**Air-powered hand rehabilitation glove: home therapy kit**

**Who and why**
- For people who cannot open or close one hand, for instance after a stroke, and who exercise at home.
- Sold by a mail-order chain for home-care aids. It reorders quarterly and charges us for returns, so a worn kit should be repairable.

**What is in the kit**
- A powered glove for the left hand and a table-top pump box.
- A glove for the healthy hand that triggers the powered one.
- A spiked massage ball and an elastic wrap band.

**Volume and cost**
- 50,000 kits a year. Aim: 18 US dollars ex works.

**Fit**
- Hands 180 to 195 mm long and 90 to 105 mm wide.
- Fingertips up to 20 mm wide and 13 mm deep; little finger 14 mm wide; thumb 25 mm wide and 16 mm deep.
- Nothing rigid in the palm. The healthy hand alone can put it on.

**Performance**
- Curls each finger at least 160° in total and the thumb 110°, and straightens them again.
- Works both ways against joints that resist with 0.1 N m.
- Closes in about 3 s against 0.07 N m.
- With a relaxed hand, carries 0.1 kg at each fingertip.
- Any digit can be left out of the exercise.
- Two 20-minute sessions a day for a year.

**Safety**
- Pressure stays limited if the electronics fail.
- A stop key, a flat battery or unplugging the glove frees the hand.

**Size, mass and power**
- Box within 140 × 80 × 55 mm, fittings included, hose unplugged.
- Glove under 250 g; kit under 650 g.
- Hose and trigger lead at least 0.9 m each.
- Charges from 5 V USB-C. Draws at most 7 W at work and runs 45 minutes on its battery.

**Our shop**
- A health-goods maker with a toolroom, presses, plastics and rubber moulding, cutting, sewing, welding and electronics assembly. Suppliers cover blown and dipped goods, extrusion, castings, springs, turned parts, textiles, motors and air fittings.

---

**What the hand asks for**

Three loads matter. A stiff joint resists with 0.1 N m in either direction, right into the closed fist. A relaxed finger carries 0.1 kg at its tip, about 110 mm from the first driven hinge, which is 0.11 N m. The third load is repetition: at 6 s a cycle, 40 minutes a day comes to 400 cycles, or 146,000 a year.

**One actuator that pushes and pulls**

The palm must stay free, so the drive sits on the back of the hand. A row of round bellows runs along each digit, 12 mm above a fabric back that cannot lengthen. Pressure stretches the bellows and the digit curls; suction shortens them and the digit straightens. The fabric's middle is the hinge, 13 mm below the bellows axis, so there are no pins or bearings.

Flat air bladders are cheaper, but they cannot pull. A spring would have to open the hand with 0.1 N m, and each closing stroke would have to beat it. With 0.1 N m from the joint and about 0.08 N m from the folds in a closed fist, that is 0.28 N m, or 141 kPa on bellows of this size. The small pump I choose stalls at 140 kPa.

**Sizing the folds**

The rows run as close as about 22 mm on the back of the hand, so the crests are 19 mm across. With 9.6 mm roots and a 0.6 mm wall, the working area is π/3 × (9.2² + 9.2 × 4.5 + 4.5²) = 153 mm². At 105 kPa that gives 16 N, and 16 N × 13 mm = 0.21 N m. I estimate that the folds keep 0.035 N m at two thirds of the curl and 0.08 N m in the fist. That leaves 0.17 and 0.13 N m. At −60 kPa, 9.2 N × 13 mm gives 0.12 N m; I count on 0.11.

Collars every 23.5 mm, and 27.5 mm at the tip, hold the row to the fabric, with four folds between them and five at the tip. The three long fingers have five driven groups of 38°, 190° in all. The little finger reaches 3 × 38 + 65 = 179°, and the thumb 2 × 34 + 65 = 133°.

**Short bellows, clamped end to end**

One blown bellows per digit has fewer joints. But blowing from 9.6 to 19 mm across roughly halves the wall at the crest, just where the hoop load is greatest, and one leak scraps the whole row. I injection-mould short sections in TPU of 85 Shore A: 33 sections in four shapes. Each is stripped off its core, and its 8.4 mm neck stretches over 17.8 mm, or 112%, once.

Two necks meet on an ABS sealing piece. An open ABS collar and a snap-on acetal lid squeeze the 0.6 mm neck wall into a 0.45 mm gap. No glue is needed there, and a lid prised off frees a worn section. At the fingertip a rigid ABS cap shuts the last neck, under a lid like the others. A neck moulded shut would be too soft to keep its lid from sliding off endwise under 16 N; it would need a glued cap, and five of the 33 sections could not be replaced. The price is 28 more joints, each with two seals that could leak, and one more seal at each of the five tips.

**Cloth first, air afterwards**

The fabric parts are 2 mm thick, die-cut and sewn: coated woven polyester under the bellows, where neoprene would stretch and a bare weave would fray at the butts, and neoprene and hook-and-loop elsewhere. Steel-rule dies cost little and cut every outline here. The finger backs are 22 short strips, butted and zigzagged; each butt lies under a collar, whose sole is tacked on both sides of it. Pockets hold only the outer part of each digit. They are 22 × 15 mm inside for the fingers, 16 × 15 mm for the little finger and 29 × 18 mm for the thumb. Wrist and palm straps close by hook-and-loop, which one hand can work.

**Leaving a finger out**

Five solenoid valves could select the digits. At 0.22 A each they would add 1.1 A to the 1.8 A that pump and control valves take. That is 2.9 A, or 10.7 W, against a limit of 7 W, and a 2 Ah cell would last 41 minutes. So each digit has a quarter-turn hand valve with a 27 mm lever: a PP body, an acetal plug and a greased nitrile sleeve. Shut, its plug joins the digit to a port in the valve's side, and so to the room; a plain valve would keep the digit's air until the lever was turned back. The plug's bores, up to 2.8 mm wide, vent the digit even with the lever halfway. A moulded distributor in a 66 × 35 × 16 mm housing over the wrist feeds all five.

**One pump for both directions**

A second pump for suction would add 60 g and the price of another motor, and would still need valves to keep the two apart. One diaphragm pump of 4 L/min with two three-way solenoid valves does both jobs and costs less.

Closing all digits stretches the rows by 13 mm × 15.4 rad × 153 mm² = 31 mL. With about 90 mL already in bellows and hose, filling to 75 kPa takes some 122 mL of room air. If the pump's flow falls evenly toward stall, it averages 49 mL/s, and the stroke takes 2.5 s.

**Letting go**

A relief valve opens at 120 kPa, below the pump's stall. A third solenoid valve is held shut only while the pump works; without current it vents the hose. The stop key has its own latching circuit, which cuts pump and valves whatever the controller does. The hose plug has no valve, so pulling it also vents the glove.

**The box**

Cell and pump lie side by side in an ABS tray, between cradles and the shell's ribs and post, with foam tape against noise. A moulded air block joins hose, valves and pressure sensor. The board lies above, under a smoked polycarbonate panel with three touch keys. All housings are injection-moulded, which 50,000 a year supports, with draft and with cores that pull straight. Four screws from below close the box. The shell has an open notch, so it lifts off with the hose coupling in place.

**Tubes and trigger**

Bought rubber tube, 4 × 6.5 mm, stretches over moulded barbs. The hose is about 1.1 m long, with no bend tighter than 20 mm. On the healthy hand, a soft strap holds a magnet 2.2 mm from a reed switch that stays open within 5 mm. Bending the finger swings the magnet away, and nothing rubs. The lead is 1 m long.

**Order of work**

All sewing comes first, with empty collars, so no needle meets anything that holds air. Then come valves, tubes and manifold. Each bellows row is strung and leak-tested, laid into its collars and shut in with lids.

**Check against the brief**

- Curl: met digit by digit, at 190° and 179° against 160°, and 133° against 110° for the thumb. Missed for the index when all digits close together: the thumb meets it at about half its travel, near 99°. The exercise must run in two turns, the fingers with the thumb's valve shut and a hook-and-loop strap holding the thumb aside, then the thumb alone; each gets less time. The strap has still to be worked out: pulled straight to the wrist, it would draw the thumb toward the palm, so it has to run over the thumb's back. Its run, its anchor and closing it with one hand need a trial. The model that follows doesn't have this strap, which must be in it before release. Without the strap the thumb, once its valve vents it, springs back half curled into the index's path; the clearance is to be tried on hands. Straightening: to be tested at the tips of thumb and little finger, whose folds are all but closed when the digit is flat.
- 0.1 N m both ways: to be tested. I calculate 0.13 N m closing in the fist and 0.11 opening, the latter only at the pump's full suction. Missed at the tips of thumb and little finger: flat, their five folds are 45° from their moulded curl. Four folds at two thirds of their 38° are 19° from their rest at 6°. If they take 0.035 N m there, as estimated above, these five take 0.035 × 45/19 × 4/5 = 0.07. That leaves 0.05 for opening, or 0.08 at −75 kPa. These bellows must be moulded with less curl, and both directions worked out anew.
- 3 s stroke: to be tested; 2.5 s counts from room pressure and leaves little for losses in tubes and valves. A start from full suction takes 90 × 0.6 = 54 mL more, or 0.8 s, and so 3.3 s in all; the controller has to open the vent valve first, and that time counts too.
- 0.1 kg at a fingertip: met with the palm up, where closing needs 0.11 N m, and about 0.02 more for finger and glove, against 0.17. Missed with the palm down, where suction has to lift the same 0.13 N m and gives 0.11. The pump must draw to −75 kPa, which gives 0.15 N m, or 0.14 after the same loss; its price and power have to be checked, and the lift tested, since only 0.01 N m is to spare. The model that follows still has the −60 kPa pump; the stronger one must be in it before release.
- A year's duty: to be tested. The crests stretch strongly under pressure, and their fatigue life is the main risk. The pump runs 243 h a year, which its supplier has to confirm.
- Repair: met, all 33 sections come out by their lids. The caps and lids at the tips are to be tested against the bellows' push, 16 N at 105 kPa.
- Leaving a digit out: met, by its hand valve.
- Pressure limit: met, by the 120 kPa relief valve.
- Freeing the hand: met. A digit whose hand valve is open vents through the hose, and one whose valve is shut through the valve's own port. Each valve is to be leak-tested in both positions.
- Fit and one-handed donning: to be tested on hands. The pockets clear the stated finger sizes.
- Palm free of rigid parts: met. With the hand open, only cloth and straps lie there. In a full fist the 1.4 mm supports under the fingertips' pockets come against the palm; they are moulded in soft TPE, since ABS would be rigid there. Their hold on the fingertip is to be tested.
- Box: met, 122 × 72 × 49.5 mm with coupling and feet, within 140 × 80 × 55.
- Mass: to be weighed. I estimate 170 to 210 g for the glove and 520 to 575 g for the kit.
- Hose and lead: met, 1.1 m and 1 m against 0.9 m.
- Power: met with the present pump at the cell's nominal voltage, 3.7 V × 1.8 A = 6.7 W for the drives and 0.1 W for the electronics. The stronger pump may add no more than 0.2 W. On a freshly charged cell the controller cuts the pump's duty back to stay there. Charging is by 5 V USB-C.
- Battery: met, 2 Ah / 1.8 A = 1.1 h against 45 minutes.
- Ball and band: met, a bought 58 mm spiked ball and a sewn band of neoprene, which stretches.
- Cost: not costed. Parts, sewing and assembly have to be added up against the 18 dollars before release. One pump, hand valves, four bellows shapes and die-cut cloth serve it; the many small seams and lids work against it.

design.py (build123d, millimetres) builds the pieces and their assembly, and ends with product, the parts list, where each made piece names the folder of its shop programs. Its other words: bodies: what moves as one, the first standing still; joins: how the copies of a body hold; joints: a tree, each at 0 in the pose drawn; stops: copies that meet at the end of a range; cables: drawn only; order: each copy with the way it comes from, and how far; show: about six seconds of the product at work; stands: false if it is held, hung or bolted down; mounted: what a wall, door or bench holds; beside: lies by the product; slings: cloth or cord fast to two bodies; yearly: how many are made in a year; spec: the ratings, loads, sizes and flows of such a product; drives: what moves each axis; tools: tool points with their payload. Part 1 of 3:

FILE: design.py
"""Pneumatic hand rehabilitation kit: powered left-hand glove, pump box, mirror glove, massage ball and wrap band."""

import math

from build123d import *


DRAFT = 0.75
ON_Z = (Align.CENTER, Align.CENTER, Align.MIN)

# Bellows and collars. A digit's frame has y along the bellows and z away from the finger.
CREST_R, NECK_R, BELLOWS_WALL = 9.5, 4.8, 0.6
FOLD, FOLDS, TIP_FOLDS = 4, 4, 5
CREST_ROUND, ROOT_ROUND = 0.85, 0.4  # a fold has 10.9 of wall; under pressure its group arches, and its outer side opens nearly flat
NECK_L, BEAD_R, BEAD_L = 3.2, 5.4, 0.8
BEAD_KEY = 6
SPIGOT_R, SPIGOT_BORE, SPIGOT_L, FLANGE_T = 4.35, 6.4, 3.5, 1  # spigot and collar squeeze the neck's wall by a quarter
GROOVE_R, GROOVE_L, CLAMP_L, CLAMP_H = 5.5, 3, 0.3, 0.3  # the beads lie in the collar's groove, behind its two clamping ribs, which are narrow to spare the lid's hooks
COLLAR_L, COLLAR_R, CHEEK_W, WAIST_W, FOOT_W, FOOT_H = 7.5, 7.7, 13, 11.6, 16, 4.5
LEDGE_Z, LID_Z, CATCH = -4.2, -5.9, 0.65  # the lid's hooks catch under the cheeks
LID_OVERTRAVEL = 0.25  # room between the cheeks and the lid's shoulders, so that the hooks click in before the lid lands
SOLE_W, SOLE_L, SOLE_T, TACK_X, TACK_Y, NEEDLE_HOLE = 10.5, 13.5, 1.4, 3, 4.8, 1.5  # a bar tack before and one behind each collar
INLET_RIM = (8.4, 1.8)
AXIS_H = 12  # bellows axis above the fabric
FINGER_BEND, TIP_BEND, OUTER_BEND, HOOK_BEND = 6, 9, 12, 45  # curl of one fold group at rest
FINGER_CURL, THUMB_CURL = 38, 34  # curl of one fold group at full pressure
LITTLE_CURL, LITTLE_SPLAY, HOOK_CURL = 38, 11, 65
FULL_KPA, RELIEF_KPA = 105, 120
STROKE_S = 3

# Fabric. BACK is the top of the back of the hand, worn high enough for the fist to close over the table.
BACK, CLOTH = 108, 2
HINGE_DROP = AXIS_H + CLOTH / 2  # each fold group bends about the fabric, which keeps its length
CUFF_Y, HAND_Y, SEAM_Y = -7, 30, 98
CUFF_X, CUFF_W, CUFF_H, CUFF_GAP = -2.5, 85, 40, 8
STRAP_Y, STRAP_W = 4, 26
FINGER_W, LITTLE_W, THUMB_IN, THUMB_OUT = 26, 20, 23, 10
POCKET_H, THUMB_H, POCKET_LAP, LOOP_L, STITCH = 17, 20, 3.5, 11, 3
LOOP_AHEAD = 2.5  # of the last collar's middle
TIP_HEM = 8  # fabric beyond the middle of the last collar
SUPPORT_L, SUPPORT_W, SUPPORT_T = 15, 13, 1.4
PALM_STRAP_AT, PALM_STRAP_L, PALM_STRAP_W = (14, 76), 108, 22

# A fold of fabric, in the flat: a point of its middle line, the way across it, its angle and its inner radius.
LITTLE_FOLD = (-42, 112, 190, 9, 12)
LITTLE_SIDE = [LITTLE_FOLD, (-64, 110, 190, 86, 6), (-95, 110, 190, 85, 13)]
THUMB_FOLD = (44, 96, -8, 38, 12)
THUMB_SIDE = [THUMB_FOLD, (97, 85, -20, 142, 5)]  # its flap lies under the ball of the thumb, and the palm strap hooks onto its loop face

# Each digit's knuckle collar in the flat, its heading, and the headings of the fold groups behind it.
KNUCKLES = {"index": (30, 110.5, 4, (6.5, 9.5)), "middle": (-1.2, 123, 1.5, (0.5, 0.5)), "ring": (-29.2, 112.5, -1, (-5, -9)), "little": (-52, 111, -4, (-8, -13))}
THUMB_KNUCKLE = (77.5, 94, 2.5)
DIGITS = ("index", "middle", "ring", "little", "thumb")

# Tubes, hand valves and manifold
TUBE_D, TUBE_BORE = 6.5, 4
BARB_L, BARB_D, BARB_CREST, BARB_BORE = 7, 4.2, 5, 2.3  # for tube of 4 bore
BARREL_R, BARREL_H, BARREL_BAND, PLUG_R, PLUG_CORE = 5, 13, 6.5, 2.9, 3.2
PLUG_BORE = 2.8  # so wide that the plug never cuts a digit off: halfway, it joins all three ports
SEAL_R, SEAL_T, SEAL_H, SEAL_KEY = 3.9, 0.8, 7, 1.5  # the sleeve clears the plug, and with its beads fills 82% of the gland
SEAL_BEAD, SEAL_BEAD_W, PORT_BEAD_D = 0.38, 0.6, 3.5  # only the beads round the three ports and at both ends are squeezed, by 15%
LEVER_L, LEVER_W, LEVER_H, LEVER_BOSS, LEVER_Z = 27, 5, 3.2, 11.5, 9.5
LUG_ANGLE, LUG_H, VALVE_TURN, VALVE_PLAY = 30, 2.5, 90, 0.15
# Each valve hangs on its branch tube: the tube's free length, its bend, the side that it bends to, and the valve's lean. Shut levers overlap like tiles.
VALVES = {"index": (9, 6, -50, -12), "middle": (21, 3, 0, -16), "ring": (10, 13, -70, -18), "little": (7, 10, -95, -17), "thumb": (14, 24, 62, 4)}
MANIFOLD_L, MANIFOLD_W, MANIFOLD_H, MANIFOLD_R, MANIFOLD_WALL = 66, 35, 16, 16, 1.6
MANIFOLD_AT = Pos(-15.5, 1, BACK + CLOTH + MANIFOLD_H / 2) * Rot(0, 0, -2)
MANIFOLD_TACKS = [(x, y) for x in (-2, 18) for y in (7, 12.5)]  # needle holes over the wrist strap
HOSE_GRIP_Y, HOSE_GRIP_D = -9, 6  # ribs clamp the hose and the thumb's tube on the shanks of their barbs
GALLERY_Y, GALLERY_L, GALLERY_R, GALLERY_BORE = -3, 59, 4, 4.6
OUTLETS = {"index": 26, "middle": 12, "ring": -8, "little": -24}
THUMB_LOOP = 13  # straight run at both ends of the thumb's loop of tube
REAR_X = 4.2  # thumb branch and supply hose, each side of the middle
MANIFOLD_BOSSES = [(-15.5, -11), (15.5, -11)]  # behind the cuff's edge, where a driver reaches them
SADDLE_X = 17.5
# The hose runs down to the table and along it to the box: corners and their radii
HOSE_RUN = [(-27, -78, 42), (-27, -10, 42), (-58, 40, 42), (-58, 150, 20), (-17, 150, 20), (-17, 5, 20), (24, 5, 20), (24, 140, 42), (-2, 200, 42), (-2, 335, 42)]

# Pump box, about the middle of its underside
BOX_W, BOX_L, BOX_H, BOX_R, WALL, BOX_DRAFT = 72, 106, 48, 13, 2, 0.5
RIM, PANEL_T, RUBBER_FOOT_H = 1.7, 1.5, 1.5
BOX_AT = Pos(181, 205, RUBBER_FOOT_H)
KEY_D, KEY_PITCH = 15.5, 18
KEYS = [(0, 2 - k * KEY_PITCH) for k in range(3)]
DISPLAY_Y, DISPLAY = 26, (25, 19, 8)
CHARGE_LED = (-17, 33.5)
DECK_Z = BOX_H - PANEL_T - WALL
BOARD_W, BOARD_L, BOARD_R, BOARD_T, BOARD_Z = 65, 100, 10, 1.6, 35.9
TOWERS = [(-22, -45.5), (22, -45.5), (-8, 45.5), (8, 45.5)]
RUBBER_FEET = [(x, y) for x in (-25, 25) for y in (-34, 34)]
USB_X, JACK_X, JACK_H, JACK_PEGS = -18.5, 18.5, 5, (3.4, 10.4)
PUMP_X, PUMP_Y, PUMP_Z, NOZZLE_PITCH = 3, 11, 18.5, 14  # the face of its head
MOTOR_D, MOTOR_L, HEAD_D, HEAD_L, SLEEVE_T, SLEEVE_L = 24.4, 31, 27, 25, 2, 24
SOLENOID_Y, SOLENOID, SOLENOID_HEAD, PAD_T = 32, (20, 15, 13), 9, 1
BLOCK_X, PORT_Y, PORT_R, LINK_L = -20, 50.7, 6.2, 13
VENT_Z, VENT_Y, VENT_D, VENT_L, RELIEF_Z, RELIEF_Y = 8.5, -7, 11, 15, -11, 5.5  # their seats, from the air block's origin
SENSOR_SEAL, NOZZLE_D = (2.8, 1), 3  # O-ring 2.8 x 1 on the pressure sensor's nozzle, squeezed by a fifth
PORT_THREAD, COUPLING_THREAD_L = 6, 12  # M6, screwed in once
PORT_THREAD_L = COUPLING_THREAD_L + 1.5
COUPLING_NECK_R, COUPLING_NECK_L = 4.2, 2.4  # the wall lies between the port's face and the coupling's body, and takes the hose's pull and push
COUPLING_L, COUPLING_BORE, LATCH_Y, PLUG_L = 18, 7, 14.5, 6  # miniature quick coupling, 1/8 inch flow
CELL_X, CELL_Y, CELL_Z, CELL_D, CELL_L = -24, -38, 12, 18.6, 54  # a protected 18500 with its board and wrap
CELL_RIBS, CELL_RIB_X, CELL_PLAY = (-27, 9), -27, 0.5  # cradles of the tray and ribs of the shell shut the cell in
PUMP_POST, PUMP_POST_R = (3, -25), 2.4  # from the deck, through the board, onto the pump's sleeve
BOARD_PEGS, PEG_D = [(-17.2, -45.5), (12.8, 45.5)], 1.8  # on ribs of two towers
SPRING_D, SPRING_WIRE, SPRING_FREE = 9, 0.4, 12
SPRING_L = BOX_H - PANEL_T - BOARD_Z - BOARD_T
# Place, turn and poles. The mouths face the sides, which are open until the shell goes on
HEADERS = {"pump": (21, -28, -90, 2), "inlet": (21, -9, -90, 2), "outlet": (21, 8, -90, 2), "vent": (-21, -14, 90, 2), "cell": (-21, -35, 90, 3)}

# Accessories
MIRROR_AT, MIRROR_T, KNIT = Pos(276, 89, 0), 9, 1.2
MIRROR_OUTLINE = [(0, 33, 5), (-40, 31, 10), (-53, 42, 25), (-88, 49, 40), (-133, 66, 9), (-139, 47, 9), (-103, 35, 0.7), (-150, 41, 9.5), (-153, 20, 9.5), (-106, 13, 0.7), (-159, 9, 9.5), (-159, -11, 9.5), (-118, -10.5, 0.4), (-149, -15, 9), (-146, -35.5, 9), (-104, -26, 30), (-77, -27, 0.8), (-117, -39, 10.5), (-110, -62, 10.5), (-52, -42, 25), (-40, -32, 10), (0, -34, 5)]
SENSOR_AT = MIRROR_AT * Pos(-119, 1, MIRROR_T) * Rot(0, 0, 7)
SENSOR, SENSOR_STRAP, SENSOR_REACH, SENSOR_POST, REED_D, LEAD_D = (11, 9.5, 8), 1.2, 18, (4, 8), 5, 2.2
MAGNET_D, MAGNET_L, SENSOR_LIP = 4, 2, 3
BALL_R, BALL_WALL, SPIKE_H, SPIKE_RINGS = 24.5, 1.5, 4.5, (30, 29, 26, 22, 18, 12, 6)
BALL_AT = Pos(139, -8, BALL_R + SPIKE_H) * Rot(90, 0, 0)
BAND_W, BAND_L, BAND_H, BAND_STRAP_W = 59, 84, 22, 48
BAND_AT = Pos(217, -15, BAND_H + CLOTH)


# ---------------------------------------------------------------- flat patterns and their folds


def outline(corners):
    """A sketch through corners (x, y), or (x, y, radius)."""
    with BuildSketch() as sketch:
        points = [c[:2] for c in corners]
        turn = sum(a[0] * b[1] - a[1] * b[0] for a, b in zip(points, points[1:] + points[:1]))
        Polygon(*points[:: 1 if turn > 0 else -1], align=None)
        for x, y, radius in (c for c in corners if len(c) == 3):
            fillet(sketch.vertices().sort_by_distance((x, y, 0))[0], radius)
    return sketch.sketch


def allowance(angle, radius, thickness=CLOTH):
    return math.radians(angle) * (radius + thickness / 2)


def fold_frame(fold):
    return Pos(*fold[:2]) * Rot(0, 0, fold[2])


def fold_move(fold, thickness=CLOTH, share=1):
    """Carries the flat that lies so far through a fold to its folded place."""
    half, outer = allowance(*fold[3:], thickness) / 2, fold[4] + thickness
    return fold_frame(fold) * Pos(-half, 0, -outer) * Rot(0, fold[3] * share, 0) * Pos(half * (1 - 2 * share), 0, outer) * fold_frame(fold).inverse()


def rolled(corners, fold, thickness):
    """The curved part of a pattern, within one fold."""
    frame, width = fold_frame(fold), allowance(*fold[3:], thickness)
    points = [(frame.inverse() * Pos(*c[:2])).position for c in corners]
    steps, sections, spans = 2 + int(fold[3] // 12), [], set()
    for k in range(steps + 1):
        x = width * (k / steps - 0.5)
        ys = [a.Y + (b.Y - a.Y) * (x - a.X) / (b.X - a.X) for a, b in zip(points, points[1:] + points[:1]) if (a.X < x) != (b.X < x)]
        spans.add((round(min(ys), 4), round(max(ys), 4)))
        edge = Wire.make_polygon([(x, min(ys), 0), (x, max(ys), 0), (x, max(ys), -thickness), (x, min(ys), -thickness)])
        sections.append(fold_move(fold, thickness, k / steps) * frame * edge)
    if len(spans) > 1:
        return Solid.make_loft(sections)
    return Solid.revolve(Face(sections[0]), fold[3], Axis((-width / 2, 0, -fold[4] - thickness), (0, 1, 0)).located(frame))


def folded(corners, *wings, thickness=CLOTH):
    """A die-cut pattern, its outer face on z = 0; each wing is a row of folds, from the base outward, that turn down."""
    base, parts = Solid.extrude(outline(corners).face(), (0, 0, -thickness)), []
    border = lambda fold, side: Plane(fold_frame(fold) * Pos(side * allowance(*fold[3:], thickness) / 2, 0) * Rot(0, 90, 0))
    for wing in wings:
        rest, move = base, Location()
        base = base.split(border(wing[0], -1), Keep.BOTTOM)
        for fold, after in zip(wing, [*wing[1:], None]):
            parts.append(move * rolled(corners, fold, thickness))
            rest, move = rest.split(border(fold, 1), Keep.TOP), move * fold_move(fold, thickness)
            parts.append(move * (rest.split(border(after, -1), Keep.BOTTOM) if after else rest))
    with BuildPart() as cloth:
        add(base.fuse(*parts, tol=1e-4) if parts else base)
    return cloth.part


def run_of(start, way, legs, thickness=CLOTH):
    """Folds along x from start, for legs (straight length, angle, inner radius), and the x at which the last fold ends."""
    folds, x = [], start
    for straight, angle, radius in legs:
        width = allowance(angle, radius, thickness)
        folds.append((x + way * (straight + width / 2), 0, 90 - 90 * way, angle, radius))
        x += way * (straight + width)
    return folds, x


def rectangle(x0, x1, y0, y1):
    return [(x0, y0), (x1, y0), (x1, y1), (x0, y1)]


# ---------------------------------------------------------------- the digits' skeleton


def along_folds(length, bend):
    """So far along a bellows that curls toward -z by bend."""
    if not bend:
        return Pos(0, length, 0)
    radius = length / math.radians(bend)
    return Pos(0, 0, -radius) * Rot(-bend, 0, 0) * Pos(0, 0, radius)


def collar_to_collar(folds, bend, roll=0):
    half = Pos(0, COLLAR_L / 2, 0)
    return Rot(0, roll, 0) * half * along_folds(folds * FOLD, bend) * half * Rot(0, -roll, 0)


def on_flat(x, y, heading):
    return Pos(x, y) * Rot(0, 0, -heading)


def groups_of(digit):
    """Folds, curl at rest and full curl of each fold group beyond the knuckle."""
    if digit == "thumb":
        return [(FOLDS, OUTER_BEND, THUMB_CURL)] * 2 + [(TIP_FOLDS, HOOK_BEND, HOOK_CURL)]
    if digit == "little":
        return [(FOLDS, OUTER_BEND, LITTLE_CURL)] * 3 + [(TIP_FOLDS, HOOK_BEND, HOOK_CURL)]
    return [(FOLDS, FINGER_BEND, FINGER_CURL)] * 4 + [(TIP_FOLDS, TIP_BEND, FINGER_CURL)]


def stations_of(digit):
    """Frames on the bellows axis: inlet cap, each collar, tip cap."""
    if digit == "thumb":
        flat = [on_flat(*THUMB_KNUCKLE)]
        for _ in range(3):
            flat.insert(0, flat[0] * collar_to_collar(FOLDS, OUTER_BEND, 90).inverse())
    else:
        x, y, heading, (near, far) = KNUCKLES[digit]
        flat = [on_flat(x, y, heading)]
        for chord, turn in ((near, (near + far) / 2), (far, far)):
            x, y, _ = (on_flat(x, y, chord) * Pos(0, -FOLDS * FOLD - COLLAR_L)).position
            flat.insert(0, on_flat(x, y, turn))
    facet = {"thumb": fold_move(THUMB_FOLD), "little": fold_move(LITTLE_FOLD)}.get(digit, Location())
    frames = [Pos(0, 0, BACK) * facet * frame * Pos(0, 0, AXIS_H) for frame in flat]
    for folds, bend, _ in groups_of(digit):
        frames.append(frames[-1] * collar_to_collar(folds, bend))
    return frames


STATIONS = {digit: stations_of(digit) for digit in DIGITS}
KNUCKLE = {digit: len(STATIONS[digit]) - 1 - len(groups_of(digit)) for digit in DIGITS}  # the last station that stands still


def point(frame, x=0, y=0, z=0):
    return (frame * Pos(x, y, z)).position


def way(frame, x=0, y=0, z=0):
    return point(frame, x, y, z) - frame.position


def between(a, b, y=0, z=0):
    """The frame halfway along the chord from station a to station b, y inside both and z off the axis."""
    start, end = point(a, 0, y, z), point(b, 0, -y, z)
    ahead = (end - start).normalized()
    right = ahead.cross(way(a, z=1) + way(b, z=1))
    return Location(Plane((start + end) / 2, x_dir=right, z_dir=right.cross(ahead)))


def chord(folds, bend, depth):
    """From collar to collar, so far under the bellows axis."""
    return (point(collar_to_collar(folds, bend), z=-depth) - Vector(0, 0, -depth)).length


# ---------------------------------------------------------------- bellows, collars and caps


def fold_runs(folds, wall):
    """The arcs round roots and crests, so far inside the skin; a point is (its root's or crest's place on the axis, radius, distance from there)."""
    root, crest = NECK_R + ROOT_ROUND, CREST_R - CREST_ROUND
    flank = math.atan2(FOLD / 2, crest - root) - math.asin((ROOT_ROUND + CREST_ROUND) / math.hypot(FOLD / 2, crest - root))
    runs = []
    for k in range(2 * folds + 1):
        first, last = -(k > 0), int(k < 2 * folds)
        turns = [(math.pi / 2 - flank) * (first + (last - first) * n / 4) for n in range(5)]
        centre, radius = (crest, CREST_ROUND - wall) if k % 2 else (root, -ROOT_ROUND - wall)
        runs.append([(FOLD * (k - folds) / 2, centre + radius * math.cos(turn), abs(radius) * math.sin(turn)) for turn in turns])
    return runs


def bellows_body(folds, bend=0, inside=False, run_out=1):
    """The solid within a bellows' outer or inner face, along y; the room inside runs out past each open neck."""
    half = FOLD * folds / 2
    if inside:
        near = far = [(NECK_R - BELLOWS_WALL, NECK_L + run_out)]
    else:
        near = far = [(NECK_R, NECK_L - BEAD_L), (BEAD_R, NECK_L - BEAD_L), (BEAD_R, NECK_L)]
    runs = [*([(-half, r, -s)] for r, s in near[::-1]), *fold_runs(folds, BELLOWS_WALL * inside), *([(half, r, s)] for r, s in far)]
    runs = [edge for run, after in zip(runs, runs[1:]) for edge in ([run] * (len(run) > 1) + [[run[-1], after[0]]])]
    with BuildPart() as body:
        if bend:
            ring = lambda at, r, s: along_folds(at, bend * at / (2 * half)) * Pos(0, s) * Wire.make_circle(r, Plane.XZ)
            skin = [face for run in runs for face in Shell.make_loft([ring(*p) for p in run], ruled=len(run) == 2).faces()]
            add(Solid(Shell([Face(ring(*runs[0][0])), *skin, Face(ring(*runs[-1][-1]))])))
        else:
            flat = [[(r, at + s) for at, r, s in run] for run in runs]
            with BuildSketch():
                with BuildLine():
                    for run in flat:
                        Line(*run) if len(run) == 2 else ThreePointArc(*run[::2])
                    Polyline(flat[-1][-1], (0, flat[-1][-1][1]), (0, flat[0][0][1]), flat[0][0])
                make_face()
            revolve(axis=Axis.Y)
    return body.part


def bead_key(thickness):
    """Under a flange; it lies in the collar's pocket, and keeps the bellows from twisting"""
    with BuildPart() as key:
        with Locations((0, 0, -BEAD_R)):
            Box(2 * NECK_R - 1.2, thickness, BEAD_KEY)
        Cylinder(NECK_R, 2 * thickness, rotation=(90, 0, 0), mode=Mode.SUBTRACT)
    return key.part


def bellows(folds, bend=0):
    with BuildPart() as part:
        add(bellows_body(folds, bend))
        add(bellows_body(folds, bend, inside=True), mode=Mode.SUBTRACT)
    return part.part


def make_bellows():
    return bellows(FOLDS)


def make_tip_bellows():
    return bellows(TIP_FOLDS)


def make_curved_bellows():  # moulded with its curl at rest; it opens flat
    return bellows(FOLDS, OUTER_BEND)


def make_hooked_bellows():  # moulded with its curl at rest; it opens flat before its folds close
    return bellows(TIP_FOLDS, HOOK_BEND)


def turned(corners, axis=Axis.Y):
    """A body of revolution from corners (radius, distance along the axis)."""
    with BuildPart() as body:
        revolve(outline(corners) if axis == Axis.Y else Plane.XZ * outline(corners), axis)
    return body.part


def barb(root=0):
    """A barb along y from 0, for tube of 4 bore; root: how far it reaches back into its body."""
    return turned([(0, -root), (BARB_D / 2, -root), (BARB_D / 2, BARB_L / 2), (BARB_CREST / 2, BARB_L / 2), (TUBE_BORE / 2 - 0.1, BARB_L), (0, BARB_L)])


def barb_bore(root):
    return turned([(0, -root), (BARB_BORE / 2 - 0.12, -root), (BARB_BORE / 2, BARB_L), (0, BARB_L)])


def neck_seat():
    """Through collar and lid: the groove for two beads, a clamping rib on each side, and room for the necks to tilt"""
    half = [(GROOVE_R, GROOVE_L / 2 - 0.1), (NECK_R, GROOVE_L / 2), (NECK_R, GROOVE_L / 2 + CLAMP_L), (NECK_R + CLAMP_H, GROOVE_L / 2 + CLAMP_L + CLAMP_H), (NECK_R + 0.4, COLLAR_L / 2)]
    return turned([(0, -COLLAR_L / 2), *((r, -y) for r, y in half[::-1]), *half, (0, COLLAR_L / 2)])


def across(corners, y):
    """A section square to the bellows at y, from the corners (x, z) of its right half."""
    return Plane.XZ.offset(-y) * outline([*corners, *((-x, *rest) for x, *rest in corners[::-1])])


TACKS = [(x, y) for x in (-TACK_X, TACK_X) for y in (-TACK_Y, TACK_Y)]


def collar_pocket():
    """Cores out the saddle under the groove"""
    with BuildPart() as pocket:
        with BuildSketch():
            RectangleRounded(2 * NECK_R - 0.6, GROOVE_L - 0.2, 0.5)
        extrude(amount=-(AXIS_H - SOLE_T), taper=DRAFT)
    return pocket.part


def make_collar():
    """An open saddle. It is tacked to the flat fabric through the holes of its sole, before the bellows is laid in."""
    top = FOOT_H - AXIS_H
    section = [(CHEEK_W / 2, 0), (CHEEK_W / 2, LEDGE_Z), (WAIST_W / 2, LEDGE_Z), (WAIST_W / 2, top), (FOOT_W / 2, top, 0.6), (FOOT_W / 2, -AXIS_H, 0.6)]
    with BuildPart() as collar:
        for side in (1, -1):
            extrude(across(section, 0), COLLAR_L / 2, dir=(0, side, 0), taper=DRAFT)
            extrude(across([(SOLE_W / 2, SOLE_T - AXIS_H), (SOLE_W / 2, -AXIS_H)], 0), SOLE_L / 2, dir=(0, side, 0), taper=DRAFT)
        ends = collar.edges().group_by(Axis.Y)
        fillet((ends[0] + ends[-1]).filter_by(Axis.Z), 1.2)
        with Locations(*((x, y, -AXIS_H) for x, y in TACKS)):
            Cylinder(NEEDLE_HOLE / 2, SOLE_T, align=ON_Z, mode=Mode.SUBTRACT)
        add([neck_seat(), collar_pocket()], mode=Mode.SUBTRACT)
    return collar.part


def hood(radius, low, y, length):
    """Round above the axis and straight down to z = low, drafted from y."""
    with BuildPart() as block:
        with BuildSketch(Plane.XZ.offset(-y)):
            Circle(radius)
            Rectangle(2 * radius, 2 * radius, align=(Align.CENTER, Align.MAX))
            with Locations((0, low)):
                Rectangle(3 * radius, 3 * radius, align=(Align.CENTER, Align.MAX), mode=Mode.SUBTRACT)
        extrude(amount=abs(length), dir=(0, math.copysign(1, length), 0), taper=DRAFT)
    return block.part


def lid_room():
    """Between a lid's legs, whose hooks have a lead-in of 30 degrees."""
    side, hook = CHEEK_W / 2 + 0.1, CHEEK_W / 2 - CATCH + 0.05
    section = [(side, LID_OVERTRAVEL), (side, LEDGE_Z - 0.05), (hook, LEDGE_Z - 0.05), (hook, LEDGE_Z - 0.4), (side + 0.1, LID_Z), (side + 0.1, LID_Z - 1)]
    return extrude(across(section, COLLAR_L / 2), COLLAR_L, dir=(0, -1, 0), taper=0.5, mode=Mode.PRIVATE)


def lid(rim=None):
    with BuildPart() as part:
        add(hood(COLLAR_R, LID_Z, COLLAR_L / 2, -COLLAR_L))
        if rim:
            add(hood(rim[0], LID_Z, COLLAR_L / 2, -rim[1]))
        add([lid_room(), neck_seat()], mode=Mode.SUBTRACT)
    return part.part


def make_collar_lid():
    """Snapped over the saddle, it clamps both necks on their sealing piece; prised off, it frees a worn bellows."""
    return lid()


def make_inlet_lid():
    return lid(INLET_RIM)


def spigot():
    """Corners of the +y half of a sealing piece, from its flange outward."""
    return [(BEAD_R - 0.1, FLANGE_T / 2), (SPIGOT_R, FLANGE_T / 2), (SPIGOT_R - 0.02, SPIGOT_L - 0.5), (SPIGOT_R - 0.3, SPIGOT_L), (SPIGOT_BORE / 2 + 0.04, SPIGOT_L)]


def make_sealing_piece():
    """A double spigot on which two necks are stretched."""
    with BuildPart() as piece:
        add(turned([(SPIGOT_BORE / 2, 0), *((r, -y) for r, y in spigot()[::-1]), *spigot()]))
        add(bead_key(FLANGE_T))
    return piece.part


def end_cap():
    """A closed spigot for the neck at a row's end; its flange lies in the groove of the collar there."""
    back, shoulder = -COLLAR_L / 2, 0.2 - GROOVE_L / 2
    return turned([(0, back), (NECK_R - 0.12, back), (NECK_R - 0.08, shoulder), (BEAD_R - 0.1, shoulder), *spigot(), (SPIGOT_BORE / 2 - 0.04, back + 1.6), (0, back + 1.6)])


def make_tip_cap():
    """Shuts the last neck; rigid, it also keeps the last lid from sliding off endwise."""
    with BuildPart() as cap:
        add(Rot(0, 0, 180) * end_cap())
        add(bead_key(FLANGE_T))
    return cap.part


def make_inlet_cap():
    """A spigot for the first neck and a barb for the tube."""
    back = -COLLAR_L / 2
    with BuildPart() as cap:
        add(end_cap())
        add(Pos(0, back) * Rot(0, 0, 180) * barb(1))
        add(Pos(0, back) * Rot(0, 0, 180) * barb_bore(2), mode=Mode.SUBTRACT)
    return cap.part


def make_fingertip_support():
    with BuildPart() as support:
        half = SUPPORT_W / 2
        extrude(outline([(-half, 0, 2), (half, 0, 2), (half, SUPPORT_L, half - 0.5), (-half, SUPPORT_L, half - 0.5)]), -SUPPORT_T)
        fillet(support.faces().sort_by(Axis.Z)[0].edges(), 0.7)
        with Locations((-2, 3.5), (2, 3.5)):
            Hole(0.8)  # for the stitches
    return support.part


# ---------------------------------------------------------------- fabric: each pattern is (corners, wings)


def hand_panel_pattern():
    corners = [(42, HAND_Y), (43, 9, 2), (63, 17), (139, 55, 4), (88, 93.6), (54.5, 95.1), (54.5, SEAM_Y), (-52, SEAM_Y), (-118, 84, 6), (-106, 24, 6), (-36, HAND_Y)]
    return corners, LITTLE_SIDE, THUMB_SIDE


def knuckle_panel_pattern():
    edge = lambda digit, x, y=0: tuple(point(on_flat(*KNUCKLES[digit][:3]), x, y))[:2]
    web = KNUCKLES["middle"][1]
    half = FINGER_W / 2
    corners = [(-52, SEAM_Y), (54.5, SEAM_Y), edge("index", half + 12), edge("index", -half), edge("index", -half, web - KNUCKLES["index"][1] - 1.4), edge("ring", half, web - KNUCKLES["ring"][1] + 0.2), edge("ring", half), edge("ring", 2.5 - half), edge("little", LITTLE_W / 2 - 3), edge("little", -LITTLE_W / 2), (-61, SEAM_Y - 1.9)]
    return corners, [LITTLE_FOLD], [THUMB_FOLD]


def cuff_pattern():
    half = (CUFF_W - CUFF_H) / 2
    wings = [run_of(0, side, [(half, 180, CUFF_H / 2 - CLOTH)]) for side in (1, -1)]
    end = wings[0][1] + half - CUFF_GAP / 2
    return [(-end, CUFF_Y, 6), (end, CUFF_Y, 6), (end, HAND_Y, 6), (-end, HAND_Y, 6)], wings[0][0], wings[1][0]


def wrist_strap_pattern():
    """Sewn round the cuff; its long end crosses the cuff's gap and hooks onto the loop face."""
    half, tip = (CUFF_W - CUFF_H) / 2, STRAP_W / 2 - 0.5
    (right, x1), (left, x0) = (run_of(0, side, [(half, 180, CUFF_H / 2)]) for side in (1, -1))
    return [(x0 - 2, 0), (x1 + 2 * half - 4, 0, tip), (x1 + 2 * half - 4, STRAP_W, tip), (x0 - 2, STRAP_W)], right, left


def palm_strap_pattern():
    x, y = PALM_STRAP_L / 2, PALM_STRAP_W / 2
    return ([(-x, -y, 2), (x, -y, y - 0.5), (x, y, y - 0.5), (-x, y, 2)],)


def strip_pattern(x0, x1, folds=FOLDS, bend=FINGER_BEND):
    half = chord(folds, bend, HINGE_DROP) / 2
    return (rectangle(x0, x1, -half, half),)


def finger_strip_pattern():
    return strip_pattern(-FINGER_W / 2, FINGER_W / 2)


def little_strip_pattern():
    return strip_pattern(-LITTLE_W / 2, LITTLE_W / 2, bend=OUTER_BEND)


def thumb_strip_pattern():
    return strip_pattern(-THUMB_IN, THUMB_OUT, bend=OUTER_BEND)


def web_strip_pattern():
    """The middle finger's first length, with the webs to both its neighbours."""
    half = chord(FOLDS, FINGER_BEND, HINGE_DROP) / 2
    return ([(-15.7, -half), (19.2, -half), (20.2, half), (-16.7, half)],)


def tip_strip_pattern():
    half, side = chord(TIP_FOLDS, TIP_BEND, HINGE_DROP) / 2, FINGER_W / 2
    return ([(-side, -half), (side, -half), (side, half + TIP_HEM, 3), (-side, half + TIP_HEM, 3)],)


def hooked_pattern(x0, x1):
    """The last length of thumb and little finger, from the middle of the last collar but one."""
    radius = TIP_FOLDS * FOLD / math.radians(HOOK_BEND) - AXIS_H - CLOTH
    width = allowance(HOOK_BEND, radius)
    end = width + COLLAR_L + TIP_HEM
    return [(x0, 0), (x1, 0), (x1, end, 1), (x0, end, 1)], [(0, (COLLAR_L + width) / 2, 90, HOOK_BEND, radius)]


def little_tip_strip_pattern():
    return hooked_pattern(-LITTLE_W / 2, LITTLE_W / 2)


def thumb_tip_strip_pattern():
    return hooked_pattern(-THUMB_IN, THUMB_OUT)


def pocket_pattern(width, length, height=POCKET_H):
    """A trough under the finger, about the middle of its bottom."""
    outer = min(width / 2 - 2, 10)
    wings = [run_of(0, side, [(width / 2 - outer, 90, outer - CLOTH)]) for side in (1, -1)]
    end = wings[0][1] + height - outer
    return rectangle(-end, end, -length / 2, length / 2), wings[0][0], wings[1][0]


POCKET_DEPTH = AXIS_H + CLOTH + POCKET_H


def finger_pocket_pattern():
    return pocket_pattern(FINGER_W, chord(FOLDS, FINGER_BEND, POCKET_DEPTH))


def tip_pocket_pattern():
    return pocket_pattern(FINGER_W, chord(TIP_FOLDS, TIP_BEND, POCKET_DEPTH) + 4)


def little_pocket_pattern():
    return pocket_pattern(LITTLE_W, chord(FOLDS, OUTER_BEND, POCKET_DEPTH) + 2)


def thumb_pocket_pattern():
    return pocket_pattern(THUMB_IN + THUMB_OUT, chord(FOLDS, OUTER_BEND, POCKET_DEPTH) + 2, THUMB_H)


def tip_loop_pattern():
    return pocket_pattern(LITTLE_W, LOOP_L)


def thumb_loop_pattern():
    """29 x 18 inside, in line with the thumb's pocket."""
    return pocket_pattern(THUMB_IN + THUMB_OUT, LOOP_L, THUMB_H)


def wrap_band_pattern():
    """Rolled up flat, from its outer end inward."""
    straight, outer = BAND_W - BAND_H, BAND_H / 2 - CLOTH
    legs = [(straight if k else straight + 1, 180, outer - 1.25 * k) for k in range(5)]
    folds, end = run_of(-straight / 2 - 1, 1, legs)
    return rectangle(-straight / 2 - 1, end + straight - 6, -BAND_L / 2, BAND_L / 2), folds


def wrap_strap_pattern():
    """Once round the roll; its end meets its beginning on top."""
    straight, start = BAND_W - BAND_H, -12
    folds, end = run_of(start, 1, [(straight / 2 - start, 180, BAND_H / 2), (straight + 1, 180, BAND_H / 2)])
    return rectangle(start, end + straight / 2 + start + 0.5, -BAND_STRAP_W / 2, BAND_STRAP_W / 2), folds


def pump_sleeve_pattern():
    folds, end = run_of(0, 1, [(1, 340, MOTOR_D / 2)], SLEEVE_T)
    return rectangle(0, end + 1, 0, SLEEVE_L), folds


def foam_pad_pattern():
    return (rectangle(-SOLENOID[0] / 2 + 2, SOLENOID[0] / 2 - 2, -6, 6),)


def make_hand_panel():
    return folded(*hand_panel_pattern())


def make_knuckle_panel():
    return folded(*knuckle_panel_pattern())


def make_cuff():
    return folded(*cuff_pattern())


def make_wrist_strap():
    return folded(*wrist_strap_pattern())


def make_palm_strap():
    return folded(*palm_strap_pattern())


def make_finger_strip():
    return folded(*finger_strip_pattern())


def make_web_strip():
    return folded(*web_strip_pattern())


def make_tip_strip():
    return folded(*tip_strip_pattern())


def make_little_strip():
    return folded(*little_strip_pattern())


def make_little_tip_strip():
    return folded(*little_tip_strip_pattern())


def make_thumb_strip():
    return folded(*thumb_strip_pattern())


def make_thumb_tip_strip():
    return folded(*thumb_tip_strip_pattern())


def make_finger_pocket():
    return folded(*finger_pocket_pattern())


def make_tip_pocket():
    return folded(*tip_pocket_pattern())


def make_little_pocket():
    return folded(*little_pocket_pattern())


def make_thumb_pocket():
    return folded(*thumb_pocket_pattern())


def make_tip_loop():
    return folded(*tip_loop_pattern())


def make_thumb_loop():
    return folded(*thumb_loop_pattern())


def make_wrap_band():
    return folded(*wrap_band_pattern())


def make_wrap_strap():
    return folded(*wrap_strap_pattern())


def make_pump_sleeve():
    return folded(*pump_sleeve_pattern(), thickness=SLEEVE_T)


def make_foam_pad():
    return folded(*foam_pad_pattern(), thickness=PAD_T)


# ---------------------------------------------------------------- hand valves and manifold


def sector(radius, start, angle, z):
    with BuildSketch(Plane.XY.offset(z)) as sketch:
        Circle(radius)
        rays = [point(Rot(0, 0, start + angle * k / 4), 2 * radius) for k in range(5)]
        Polygon((0, 0), *((p.X, p.Y) for p in rays), align=None, mode=Mode.INTERSECT)
    return sketch.sketch


def plug_cone(radius, low, high):
    """A drafted round about the valve's axis, radius at the passage."""
    slope = math.tan(math.radians(0.5))
    return turned([(0, low), (radius + low * slope, low), (radius + high * slope, high), (0, high)], Axis.Z)


def seal_seat(top, play=0):
    """The seal's outside, with the key that lines its ports up with the barbs"""
    with BuildPart() as seat:
        add(plug_cone(SEAL_R, -SEAL_H / 2 - SEAL_KEY, top))
        extrude(sector(BARREL_R, 45 + play, 270 - 2 * play, -SEAL_H / 2), -SEAL_KEY, mode=Mode.SUBTRACT)
    return seat.part


def valve_bore():
    top = BARREL_H / 2
    with BuildPart() as bore:
        add([seal_seat(top, play=2), plug_cone(PLUG_R + VALVE_PLAY, -top, 0)])
        add(turned([(0, top - 0.3), (SEAL_R, top - 0.3), (SEAL_R + 0.25, top), (0, top)], Axis.Z))
    return bore.part


def make_valve_body():
    top = BARREL_H / 2
    with BuildPart() as body:
        add(turned([(0, -top), (BARREL_R - 0.1, -top), (BARREL_R + 0.1, 0), (BARREL_R, top), (0, top)], Axis.Z))
        add(turned([(0, -BARREL_BAND / 2), (BARREL_R + 0.25, -BARREL_BAND / 2), (BARREL_R + 0.3, 0), (BARREL_R + 0.25, BARREL_BAND / 2), (0, BARREL_BAND / 2)], Axis.Z))
        add([Rot(0, 0, turn) * Pos(0, BARREL_R) * barb(1) for turn in (0, 180)])
        add(valve_bore(), mode=Mode.SUBTRACT)
        add([Rot(0, 0, turn) * Pos(0, BARREL_R) * barb_bore(2) for turn in (0, 90, 180)], mode=Mode.SUBTRACT)  # the one without a barb vents a shut digit to the room
        for turn in (0, 180):  # each lug's quarter turn
            extrude(sector(BARREL_R + 1, turn - LUG_ANGLE / 2, VALVE_TURN + LUG_ANGLE, top - LUG_H), LUG_H, mode=Mode.SUBTRACT)
    return body.part


def seal_bore():
    """The room inside the sleeve, less a bead round each port and one at each end."""
    bore, width = SEAL_R - SEAL_T, SEAL_BEAD_W / 2
    bead = lambda z: [(bore, z - width - SEAL_BEAD), (bore - SEAL_BEAD, z - width), (bore - SEAL_BEAD, z + width), (bore, z + width + SEAL_BEAD)]
    end = SEAL_H / 2 - width - SEAL_BEAD
    with BuildPart() as ports:
        for turn in (0, 90, 180):
            add(Rot(0, 0, turn) * turned([(0, 2), (PORT_BEAD_D / 2, 2), (PORT_BEAD_D / 2, SEAL_R), (0, SEAL_R)]))
        Cylinder(bore - SEAL_BEAD, SEAL_H, mode=Mode.SUBTRACT)
    with BuildPart() as room:
        add(turned([(0, -BARREL_H), (bore, -BARREL_H), *bead(-end), *bead(end), (bore, BARREL_H), (0, BARREL_H)], Axis.Z))
        add(ports.part, mode=Mode.SUBTRACT)
    return room.part


def make_valve_seal():
    """A greased sleeve whose beads seal all three ports, and hold the lever where it is set, with about 12 N mm."""
    with BuildPart() as seal:
        add(seal_seat(SEAL_H / 2))
        add(seal_bore(), mode=Mode.SUBTRACT)
        add([Rot(0, 0, turn) * Pos(0, 2) * barb_bore(0) for turn in (0, 90, 180)], mode=Mode.SUBTRACT)
    return seal.part


def make_valve_plug():
    shoulder, end, top = BARREL_H / 2 + VALVE_PLAY, -BARREL_H / 2 - VALVE_PLAY, LEVER_Z + LEVER_H
    core = PLUG_CORE / 2
    with BuildPart() as plug:
        add(plug_cone(PLUG_R, end, shoulder))
        chamfer(plug.faces().sort_by(Axis.Z)[0].edges(), 0.3)
        add(turned([(0, shoulder), (BARREL_R - 0.1, shoulder), (BARREL_R, LEVER_Z), (0, LEVER_Z)], Axis.Z))
        for turn in (0, 180):
            extrude(sector(BARREL_R - 0.1, turn - LUG_ANGLE / 2, LUG_ANGLE, shoulder), -LUG_H)
        with BuildSketch(Plane.XY.offset(LEVER_Z)):
            RectangleRounded(LEVER_W, LEVER_L, 1.8)
        extrude(amount=LEVER_H, taper=DRAFT)
        with BuildSketch(Plane.XY.offset(LEVER_Z)):
            Circle(LEVER_BOSS / 2)
        extrude(amount=LEVER_H, taper=DRAFT)
        fillet(plug.edges().filter_by_position(Axis.Z, LEVER_Z + 1, top - 1).filter_by(lambda e: 1 < abs(e.center().Y) < LEVER_BOSS / 2), 2.5)
        fillet(plug.faces().sort_by(Axis.Z)[-1].edges(), 0.5)
        add(turned([(0, 2.8), (core - 0.05, 2.8), (core, shoulder), (2.1, shoulder + 1), (2.2, top), (0, top)], Axis.Z), mode=Mode.SUBTRACT)
        add(turned([(0, end), (core, end), (core - 0.04, -2.6), (0, -2.6)], Axis.Z), mode=Mode.SUBTRACT)
        add(turned([(0, -BARREL_R), (PLUG_BORE / 2 - 0.05, -BARREL_R), (PLUG_BORE / 2, BARREL_R), (0, BARREL_R)]), mode=Mode.SUBTRACT)
        add(Rot(0, 0, -90) * turned([(0, 0), (PLUG_BORE / 2 - 0.15, 0), (PLUG_BORE / 2 - 0.1, BARREL_R), (0, BARREL_R)]), mode=Mode.SUBTRACT)  # this leg faces the digit when the valve is shut
    return plug.part


def make_valve_cap():
    """Welded ultrasonically into the plug's foot, it keeps the plug in the barrel."""
    seat, stem = -BARREL_H / 2 - VALVE_PLAY, PLUG_CORE / 2 + 0.02  # the shear joint is drawn as it is after melting
    with BuildPart() as cap:
        add(turned([(0, seat - 1.3), (BARREL_R - 0.1, seat - 1.3), (BARREL_R + 0.3, seat - 0.9), (BARREL_R + 0.3, seat), (stem, seat), (stem - 0.03, seat + 3.2), (stem - 0.3, seat + 3.6), (0, seat + 3.6)], Axis.Z))
    return cap.part


def manifold_block(inset, height, edge=0):
    """The manifold's drafted outline from its seam at z = 0, so far inside its skin, with a round far edge."""
    with BuildPart() as block:
        with BuildSketch():
            RectangleRounded(MANIFOLD_L - 2 * inset, MANIFOLD_W - 2 * inset, MANIFOLD_R - inset)
        extrude(amount=abs(height), dir=(0, 0, math.copysign(1, height)), taper=1.5)
        if edge:
            fillet(block.faces().sort_by(Axis.Z)[-(height > 0)].edges(), edge)
    return block.part


def manifold_half(side, edge):
    """A half shell with the notches for six tubes."""
    height = MANIFOLD_H / 2
    with BuildPart() as half:
        add(manifold_block(0, side * height, edge))
        add(manifold_block(MANIFOLD_WALL, side * (height - MANIFOLD_WALL), 0.8), mode=Mode.SUBTRACT)
        with BuildSketch(Plane.XZ.offset(-6)):
            with Locations(*((x, 0) for x in OUTLETS.values())):
                SlotOverall(TUBE_D + 3, TUBE_D + 1)
        extrude(amount=-MANIFOLD_W, mode=Mode.SUBTRACT)
        with BuildSketch(Plane.XZ.offset(6)):
            SlotOverall(2 * REAR_X + TUBE_D + 0.3, TUBE_D + 0.3)
        extrude(amount=MANIFOLD_W, mode=Mode.SUBTRACT)
        with BuildPart():  # saddles that trap the distributor
            with BuildSketch(Plane.XY.offset(side * (height - 1))):
                with Locations((-SADDLE_X, GALLERY_Y + 1), (SADDLE_X, GALLERY_Y + 1)):
                    Rectangle(1.2, 8)
            extrude(amount=height - 3, dir=(0, 0, -side), taper=DRAFT)
            with Locations((0, GALLERY_Y, 0)):
                Cylinder(GALLERY_R + 0.02, MANIFOLD_L, rotation=(0, 90, 0), mode=Mode.SUBTRACT)
        with BuildPart():  # the hose's grip
            with BuildSketch(Plane.XY.offset(side * (height - 1))):
                with Locations((0, HOSE_GRIP_Y)):
                    Rectangle(2 * REAR_X + HOSE_GRIP_D + 5, 1.3)
            extrude(amount=height - 1.05, dir=(0, 0, -side), taper=DRAFT)
            with Locations((-REAR_X, HOSE_GRIP_Y, 0), (REAR_X, HOSE_GRIP_Y, 0)):
                Cylinder(HOSE_GRIP_D / 2, 4, rotation=(90, 0, 0), mode=Mode.SUBTRACT)
    return half.part


def make_manifold_cover():
    ceiling = MANIFOLD_H / 2 - MANIFOLD_WALL
    with BuildPart() as cover:
        add(manifold_half(1, 2.2))
        with Locations(*((x, y, -1) for x, y in MANIFOLD_BOSSES)):  # their ends pilot the base
            Cone(2.3, 2.4, ceiling + 1.5, align=ON_Z)
            Cone(0.9, 0.85, ceiling + 1, align=ON_Z, mode=Mode.SUBTRACT)
    return cover.part


MANIFOLD_SEAT = -2.8


def make_manifold_base():
    floor = -MANIFOLD_H / 2
    with BuildPart() as base:
        add(manifold_half(-1, 1.6))
        with Locations(*((x, y, floor + 1) for x, y in MANIFOLD_BOSSES)):
            Cone(3.7, 3.6, -floor - 1, align=ON_Z)
        pit = turned([(0, floor), (2.4, floor), (2.3, MANIFOLD_SEAT), (1.2, MANIFOLD_SEAT), (1.2, -1), (2.4, -1), (2.45, 0), (0, 0)], Axis.Z)
        add([Pos(x, y) * pit for x, y in MANIFOLD_BOSSES], mode=Mode.SUBTRACT)
        with Locations(*((x, y, floor) for x, y in MANIFOLD_TACKS)):
            Cylinder(NEEDLE_HOLE / 2, MANIFOLD_WALL, align=ON_Z, mode=Mode.SUBTRACT)
    return base.part


PORTS = {**{digit: Pos(x, GALLERY_R) for digit, x in OUTLETS.items()}, "thumb": Pos(REAR_X, -GALLERY_R) * Rot(0, 0, 180), "supply": Pos(-REAR_X, -GALLERY_R) * Rot(0, 0, 180)}
DISTRIBUTOR_AT = MANIFOLD_AT * Pos(0, GALLERY_Y)


def gallery_bore(length):
    """Along y from its mouth at 0, inward to -length."""
    return turned([(0, -length), (GALLERY_BORE / 2 - length * 0.01, -length), (GALLERY_BORE / 2, 0), (0, 0)])


def make_distributor():
    with BuildPart() as distributor:
        Cylinder(GALLERY_R, GALLERY_L, rotation=(0, 90, 0))
        add([port * barb(1.5) for port in PORTS.values()])
        add([Rot(0, 0, turn) * Pos(0, GALLERY_L / 2) * gallery_bore(GALLERY_L / 2) for turn in (90, -90)], mode=Mode.SUBTRACT)
        add([port * barb_bore(GALLERY_R - 1) for port in PORTS.values()], mode=Mode.SUBTRACT)
    return distributor.part


def make_gallery_plug():
    stem = GALLERY_BORE / 2 - 0.05
    with BuildPart() as plug:
        add(turned([(0, -2.2), (stem - 0.3, -2.2), (stem - 0.02, -1.8), (stem, 0), (stem + 0.8, 0), (stem + 0.75, 0.9), (0, 0.9)], Axis.Z))
    return plug.part


# ---------------------------------------------------------------- tubes: bought by the metre, each drawn from the frame of its first barb

TURN = Rot(0, 0, 180)
INLET_AT = {digit: STATIONS[digit][0] * TURN * Pos(0, COLLAR_L / 2) for digit in DIGITS}


def valve_at(digit):
    length, bend, side, lean = VALVES[digit]
    tube = Pos(0, BARB_L) * Rot(0, side, 0) * along_folds(length, bend) * Rot(0, -side, 0) * Pos(0, BARB_L)
    return INLET_AT[digit] * tube * Pos(0, BARREL_R) * TURN * Rot(0, lean, 0)


VALVE_AT = {digit: valve_at(digit) for digit in DIGITS}
COUPLING_AT = BOX_AT * Pos(BLOCK_X, PORT_Y, PUMP_Z)
FEED_ENDS = {digit: (DISTRIBUTOR_AT * PORTS[digit], VALVE_AT[digit] * TURN * Pos(0, BARREL_R)) for digit in DIGITS}
BRANCH_ENDS = {digit: (VALVE_AT[digit] * Pos(0, BARREL_R), INLET_AT[digit]) for digit in DIGITS}
HOSE_ENDS = (DISTRIBUTOR_AT * PORTS["supply"], COUPLING_AT * Pos(0, COUPLING_L + PLUG_L))
TUBE_SEAT = 0.5  # a tube's end stops so far from the root of its barb


def tube_along(path):
    with BuildPart() as tube:
        with BuildSketch(Plane.XZ.offset(-TUBE_SEAT)):
            Circle(TUBE_D / 2)
            Circle(TUBE_BORE / 2, mode=Mode.SUBTRACT)
        sweep(path=path)
    return tube.part

def tube_path(first, second, straight=BARB_L):
    """Straight over both barbs, and two arcs of equal tangents between them; no bend is tighter than three diameters."""
    end = first.inverse() * second
    a, b, leave_a, leave_b = Vector(0, straight), point(end, y=straight), Vector(0, 1), way(end, y=1)
    span, both = b - a, leave_a - leave_b
    lean, open_by = span.dot(both), 4 - both.dot(both)
    tangent = span.dot(span) / (lean + math.sqrt(lean**2 + open_by * span.dot(span)))
    middle = (a + b + (leave_a + leave_b) * tangent) / 2
    with BuildLine() as path:
        Line((0, TUBE_SEAT, 0), a)
        TangentArc(a, middle, tangent=leave_a)
        TangentArc(b, middle, tangent=leave_b)
        Line(b, point(end, y=TUBE_SEAT))
    return path.wire()


def make_feed_tube(digit):
    return tube_along(tube_path(*FEED_ENDS[digit], straight=THUMB_LOOP if digit == "thumb" else BARB_L))


def make_branch_tube(digit):
    return tube_along(tube_path(*BRANCH_ENDS[digit]))


def make_supply_hose():
    first, last = HOSE_ENDS
    corners = [point(first, y=TUBE_SEAT), point(first, y=72), *(Vector(x, y, TUBE_D / 2) for x, y, _ in HOSE_RUN), point(last, y=52), point(last, y=TUBE_SEAT)]
    with BuildLine() as path:
        FilletPolyline(*(point(first.inverse(), *corner) for corner in corners), radius=[42, *(radius for *_, radius in HOSE_RUN), 42])
    return tube_along(path.wire())


def make_link_tube():
    with BuildPart() as tube:
        add(turned([(TUBE_BORE / 2, 0), (TUBE_D / 2, 0), (TUBE_D / 2, LINK_L), (TUBE_BORE / 2, LINK_L)]))
    return tube.part


# ---------------------------------------------------------------- pump box


def box_plan(inset, z=0):
    """The box's outline at the height z, so far inside its skin."""
    inset += z * math.tan(math.radians(BOX_DRAFT))
    with BuildSketch(Plane.XY.offset(z)) as plan:
        RectangleRounded(BOX_W - 2 * inset, BOX_L - 2 * inset, BOX_R - inset)
    return plan.sketch


BOARD_TOP = BOARD_Z + BOARD_T
JACK_Z, USB_Z = BOARD_TOP + JACK_H / 2, BOARD_TOP + 1.6


def port_openings():
    """In the far wall: for a USB-C plug's 12.35 x 6.5 overmould and a 3.5 mm plug"""
    with BuildSketch(Plane.XZ.offset(-BOX_L / 2)) as openings:
        with Locations((USB_X, USB_Z)):
            RectangleRounded(13, 7, 2.5)
        with Locations((JACK_X, JACK_Z)):
            Circle(3.9)
    return openings.sketch


NOTCH_R = COUPLING_NECK_R + 0.15


def coupling_notch():
    """Open to the shell's mouth, so that the shell lifts off with the coupling in place; the tray's tongue fills it"""
    with BuildPart() as notch:
        with BuildSketch(Plane.XZ.offset(-BOX_L / 2)):
            with Locations((BLOCK_X, PUMP_Z)):
                Circle(NOTCH_R)
                Polygon((-NOTCH_R - 0.3, -PUMP_Z), (NOTCH_R + 0.3, -PUMP_Z), (NOTCH_R, 0), (-NOTCH_R, 0), align=None)
        extrude(amount=WALL + 1)
    return notch.part


def cell_rib(y):
    """Down the shell's wall and over the cell's shoulder"""
    with BuildPart() as rib:
        with BuildSketch(Plane.XY.offset(DECK_Z + 0.5)):
            with Locations((CELL_RIB_X + 0.3, y)):
                Rectangle(BOX_W / 2 + CELL_RIB_X - 1, 1.7, align=(Align.MAX, Align.CENTER))
        extrude(amount=CELL_Z + 3 - DECK_Z, taper=BOX_DRAFT)
        with Locations((CELL_X, y, CELL_Z)):
            Cylinder(CELL_D / 2 + 0.1, 4, rotation=(90, 0, 0), mode=Mode.SUBTRACT)
    return rib.part


def make_box_shell():
    with BuildPart() as shell:
        extrude(box_plan(0), BOX_H, taper=BOX_DRAFT)
        fillet(shell.faces().sort_by(Axis.Z)[-1].edges(), 1)
        extrude(box_plan(WALL), DECK_Z, taper=BOX_DRAFT, mode=Mode.SUBTRACT)
        extrude(box_plan(RIM, BOX_H), -PANEL_T, mode=Mode.SUBTRACT)
        with Locations(*((x, y, BOARD_TOP) for x, y in TOWERS)):  # screw bosses
            Cone(2.6, 2.7, DECK_Z - BOARD_TOP + 0.5, align=ON_Z)
            Cone(1.08, 1, DECK_Z - BOARD_TOP + 0.5, align=ON_Z, mode=Mode.SUBTRACT)
        with BuildSketch(Plane.XY.offset(DECK_Z)):  # windows under the face panel
            with Locations(*KEYS):
                Circle(SPRING_D / 2 + 0.4)
            with Locations(CHARGE_LED):
                Circle(1.5)
            with Locations((0, DISPLAY_Y)):
                RectangleRounded(DISPLAY[0] + 2, DISPLAY[1] + 2, 1)
        extrude(amount=WALL, mode=Mode.SUBTRACT)
        extrude(port_openings(), WALL + 1.5, mode=Mode.SUBTRACT)
        add(coupling_notch(), mode=Mode.SUBTRACT)
        add([cell_rib(y) for y in CELL_RIBS])
        foot = PUMP_Z + MOTOR_D / 2 + 0.7 * SLEEVE_T
        with Locations((*PUMP_POST, foot)):
            Cone(PUMP_POST_R - 0.15, PUMP_POST_R, DECK_Z - foot + 0.5, align=ON_Z)
            Cone(1.2, 1.05, DECK_Z - foot, align=ON_Z, mode=Mode.SUBTRACT)
    return shell.part


def make_face_panel():
    """Smoked: it looks black, and the lit display shines through it."""
    with BuildPart() as panel:
        extrude(Pos(0, 0, -BOX_H) * box_plan(RIM + 0.1, BOX_H), -PANEL_T)
        ring = turned([(KEY_D / 2 - 1.4, 0), (KEY_D / 2 - 0.7, -0.5), (KEY_D / 2, 0)], Axis.Z)  # a finger finds each touch key by its ring
        add([Pos(x, y) * ring for x, y in KEYS], mode=Mode.SUBTRACT)
    return panel.part


SOLENOID_X = PUMP_X + SOLENOID_HEAD / 2 + SOLENOID[0] / 2
SOLENOID_Z = {"inlet": PUMP_Z - NOZZLE_PITCH / 2, "outlet": PUMP_Z + NOZZLE_PITCH / 2}
SLEEVE_Y = PUMP_Y - HEAD_L - 3 - SLEEVE_L
BLOCK_FOOT, BLOCK_TOP, BLOCK_SOCKET = WALL + 0.3, PUMP_Z + 13.5, 6
BLOCK_BORE, SEAL_SEAT_D, SEAL_SEAT_H = 3.8, 4.6, 1.4
SCREW_Z = BOARD_Z - 2.2


def cradle(x, y, z, radius, width, top, shift=0):
    """A rib across y on the tray's floor, with a round seat about (x, z) that opens upward."""
    with BuildPart() as rib:
        with BuildSketch(Plane.XY.offset(1)):
            with Locations((x + shift, y)):
                Rectangle(width, 1.7)
        extrude(amount=top - 1, taper=BOX_DRAFT)
        with BuildSketch(Plane.XZ.offset(-y)):
            with Locations((x, z)):
                Circle(radius)
                Polygon((-radius, 0), (radius, 0), (radius + 0.5, 10), (-radius - 0.5, 10), align=None)
        extrude(amount=2, both=True, mode=Mode.SUBTRACT)
    return rib.part


def coupling_tongue():
    """Stands in the shell's notch, flush with the wall, and carries the coupling's neck."""
    depth = WALL + 0.2
    with BuildPart() as tongue:
        with BuildSketch():
            with Locations((BLOCK_X, BOX_L / 2 - depth / 2)):
                Rectangle(2 * NOTCH_R + 0.2, depth)
        extrude(amount=PUMP_Z - 2, taper=BOX_DRAFT)
        with Locations((BLOCK_X, BOX_L / 2, PUMP_Z)):
            Cylinder(COUPLING_NECK_R + 0.05, 3 * depth, rotation=(90, 0, 0), mode=Mode.SUBTRACT)
    return tongue.part
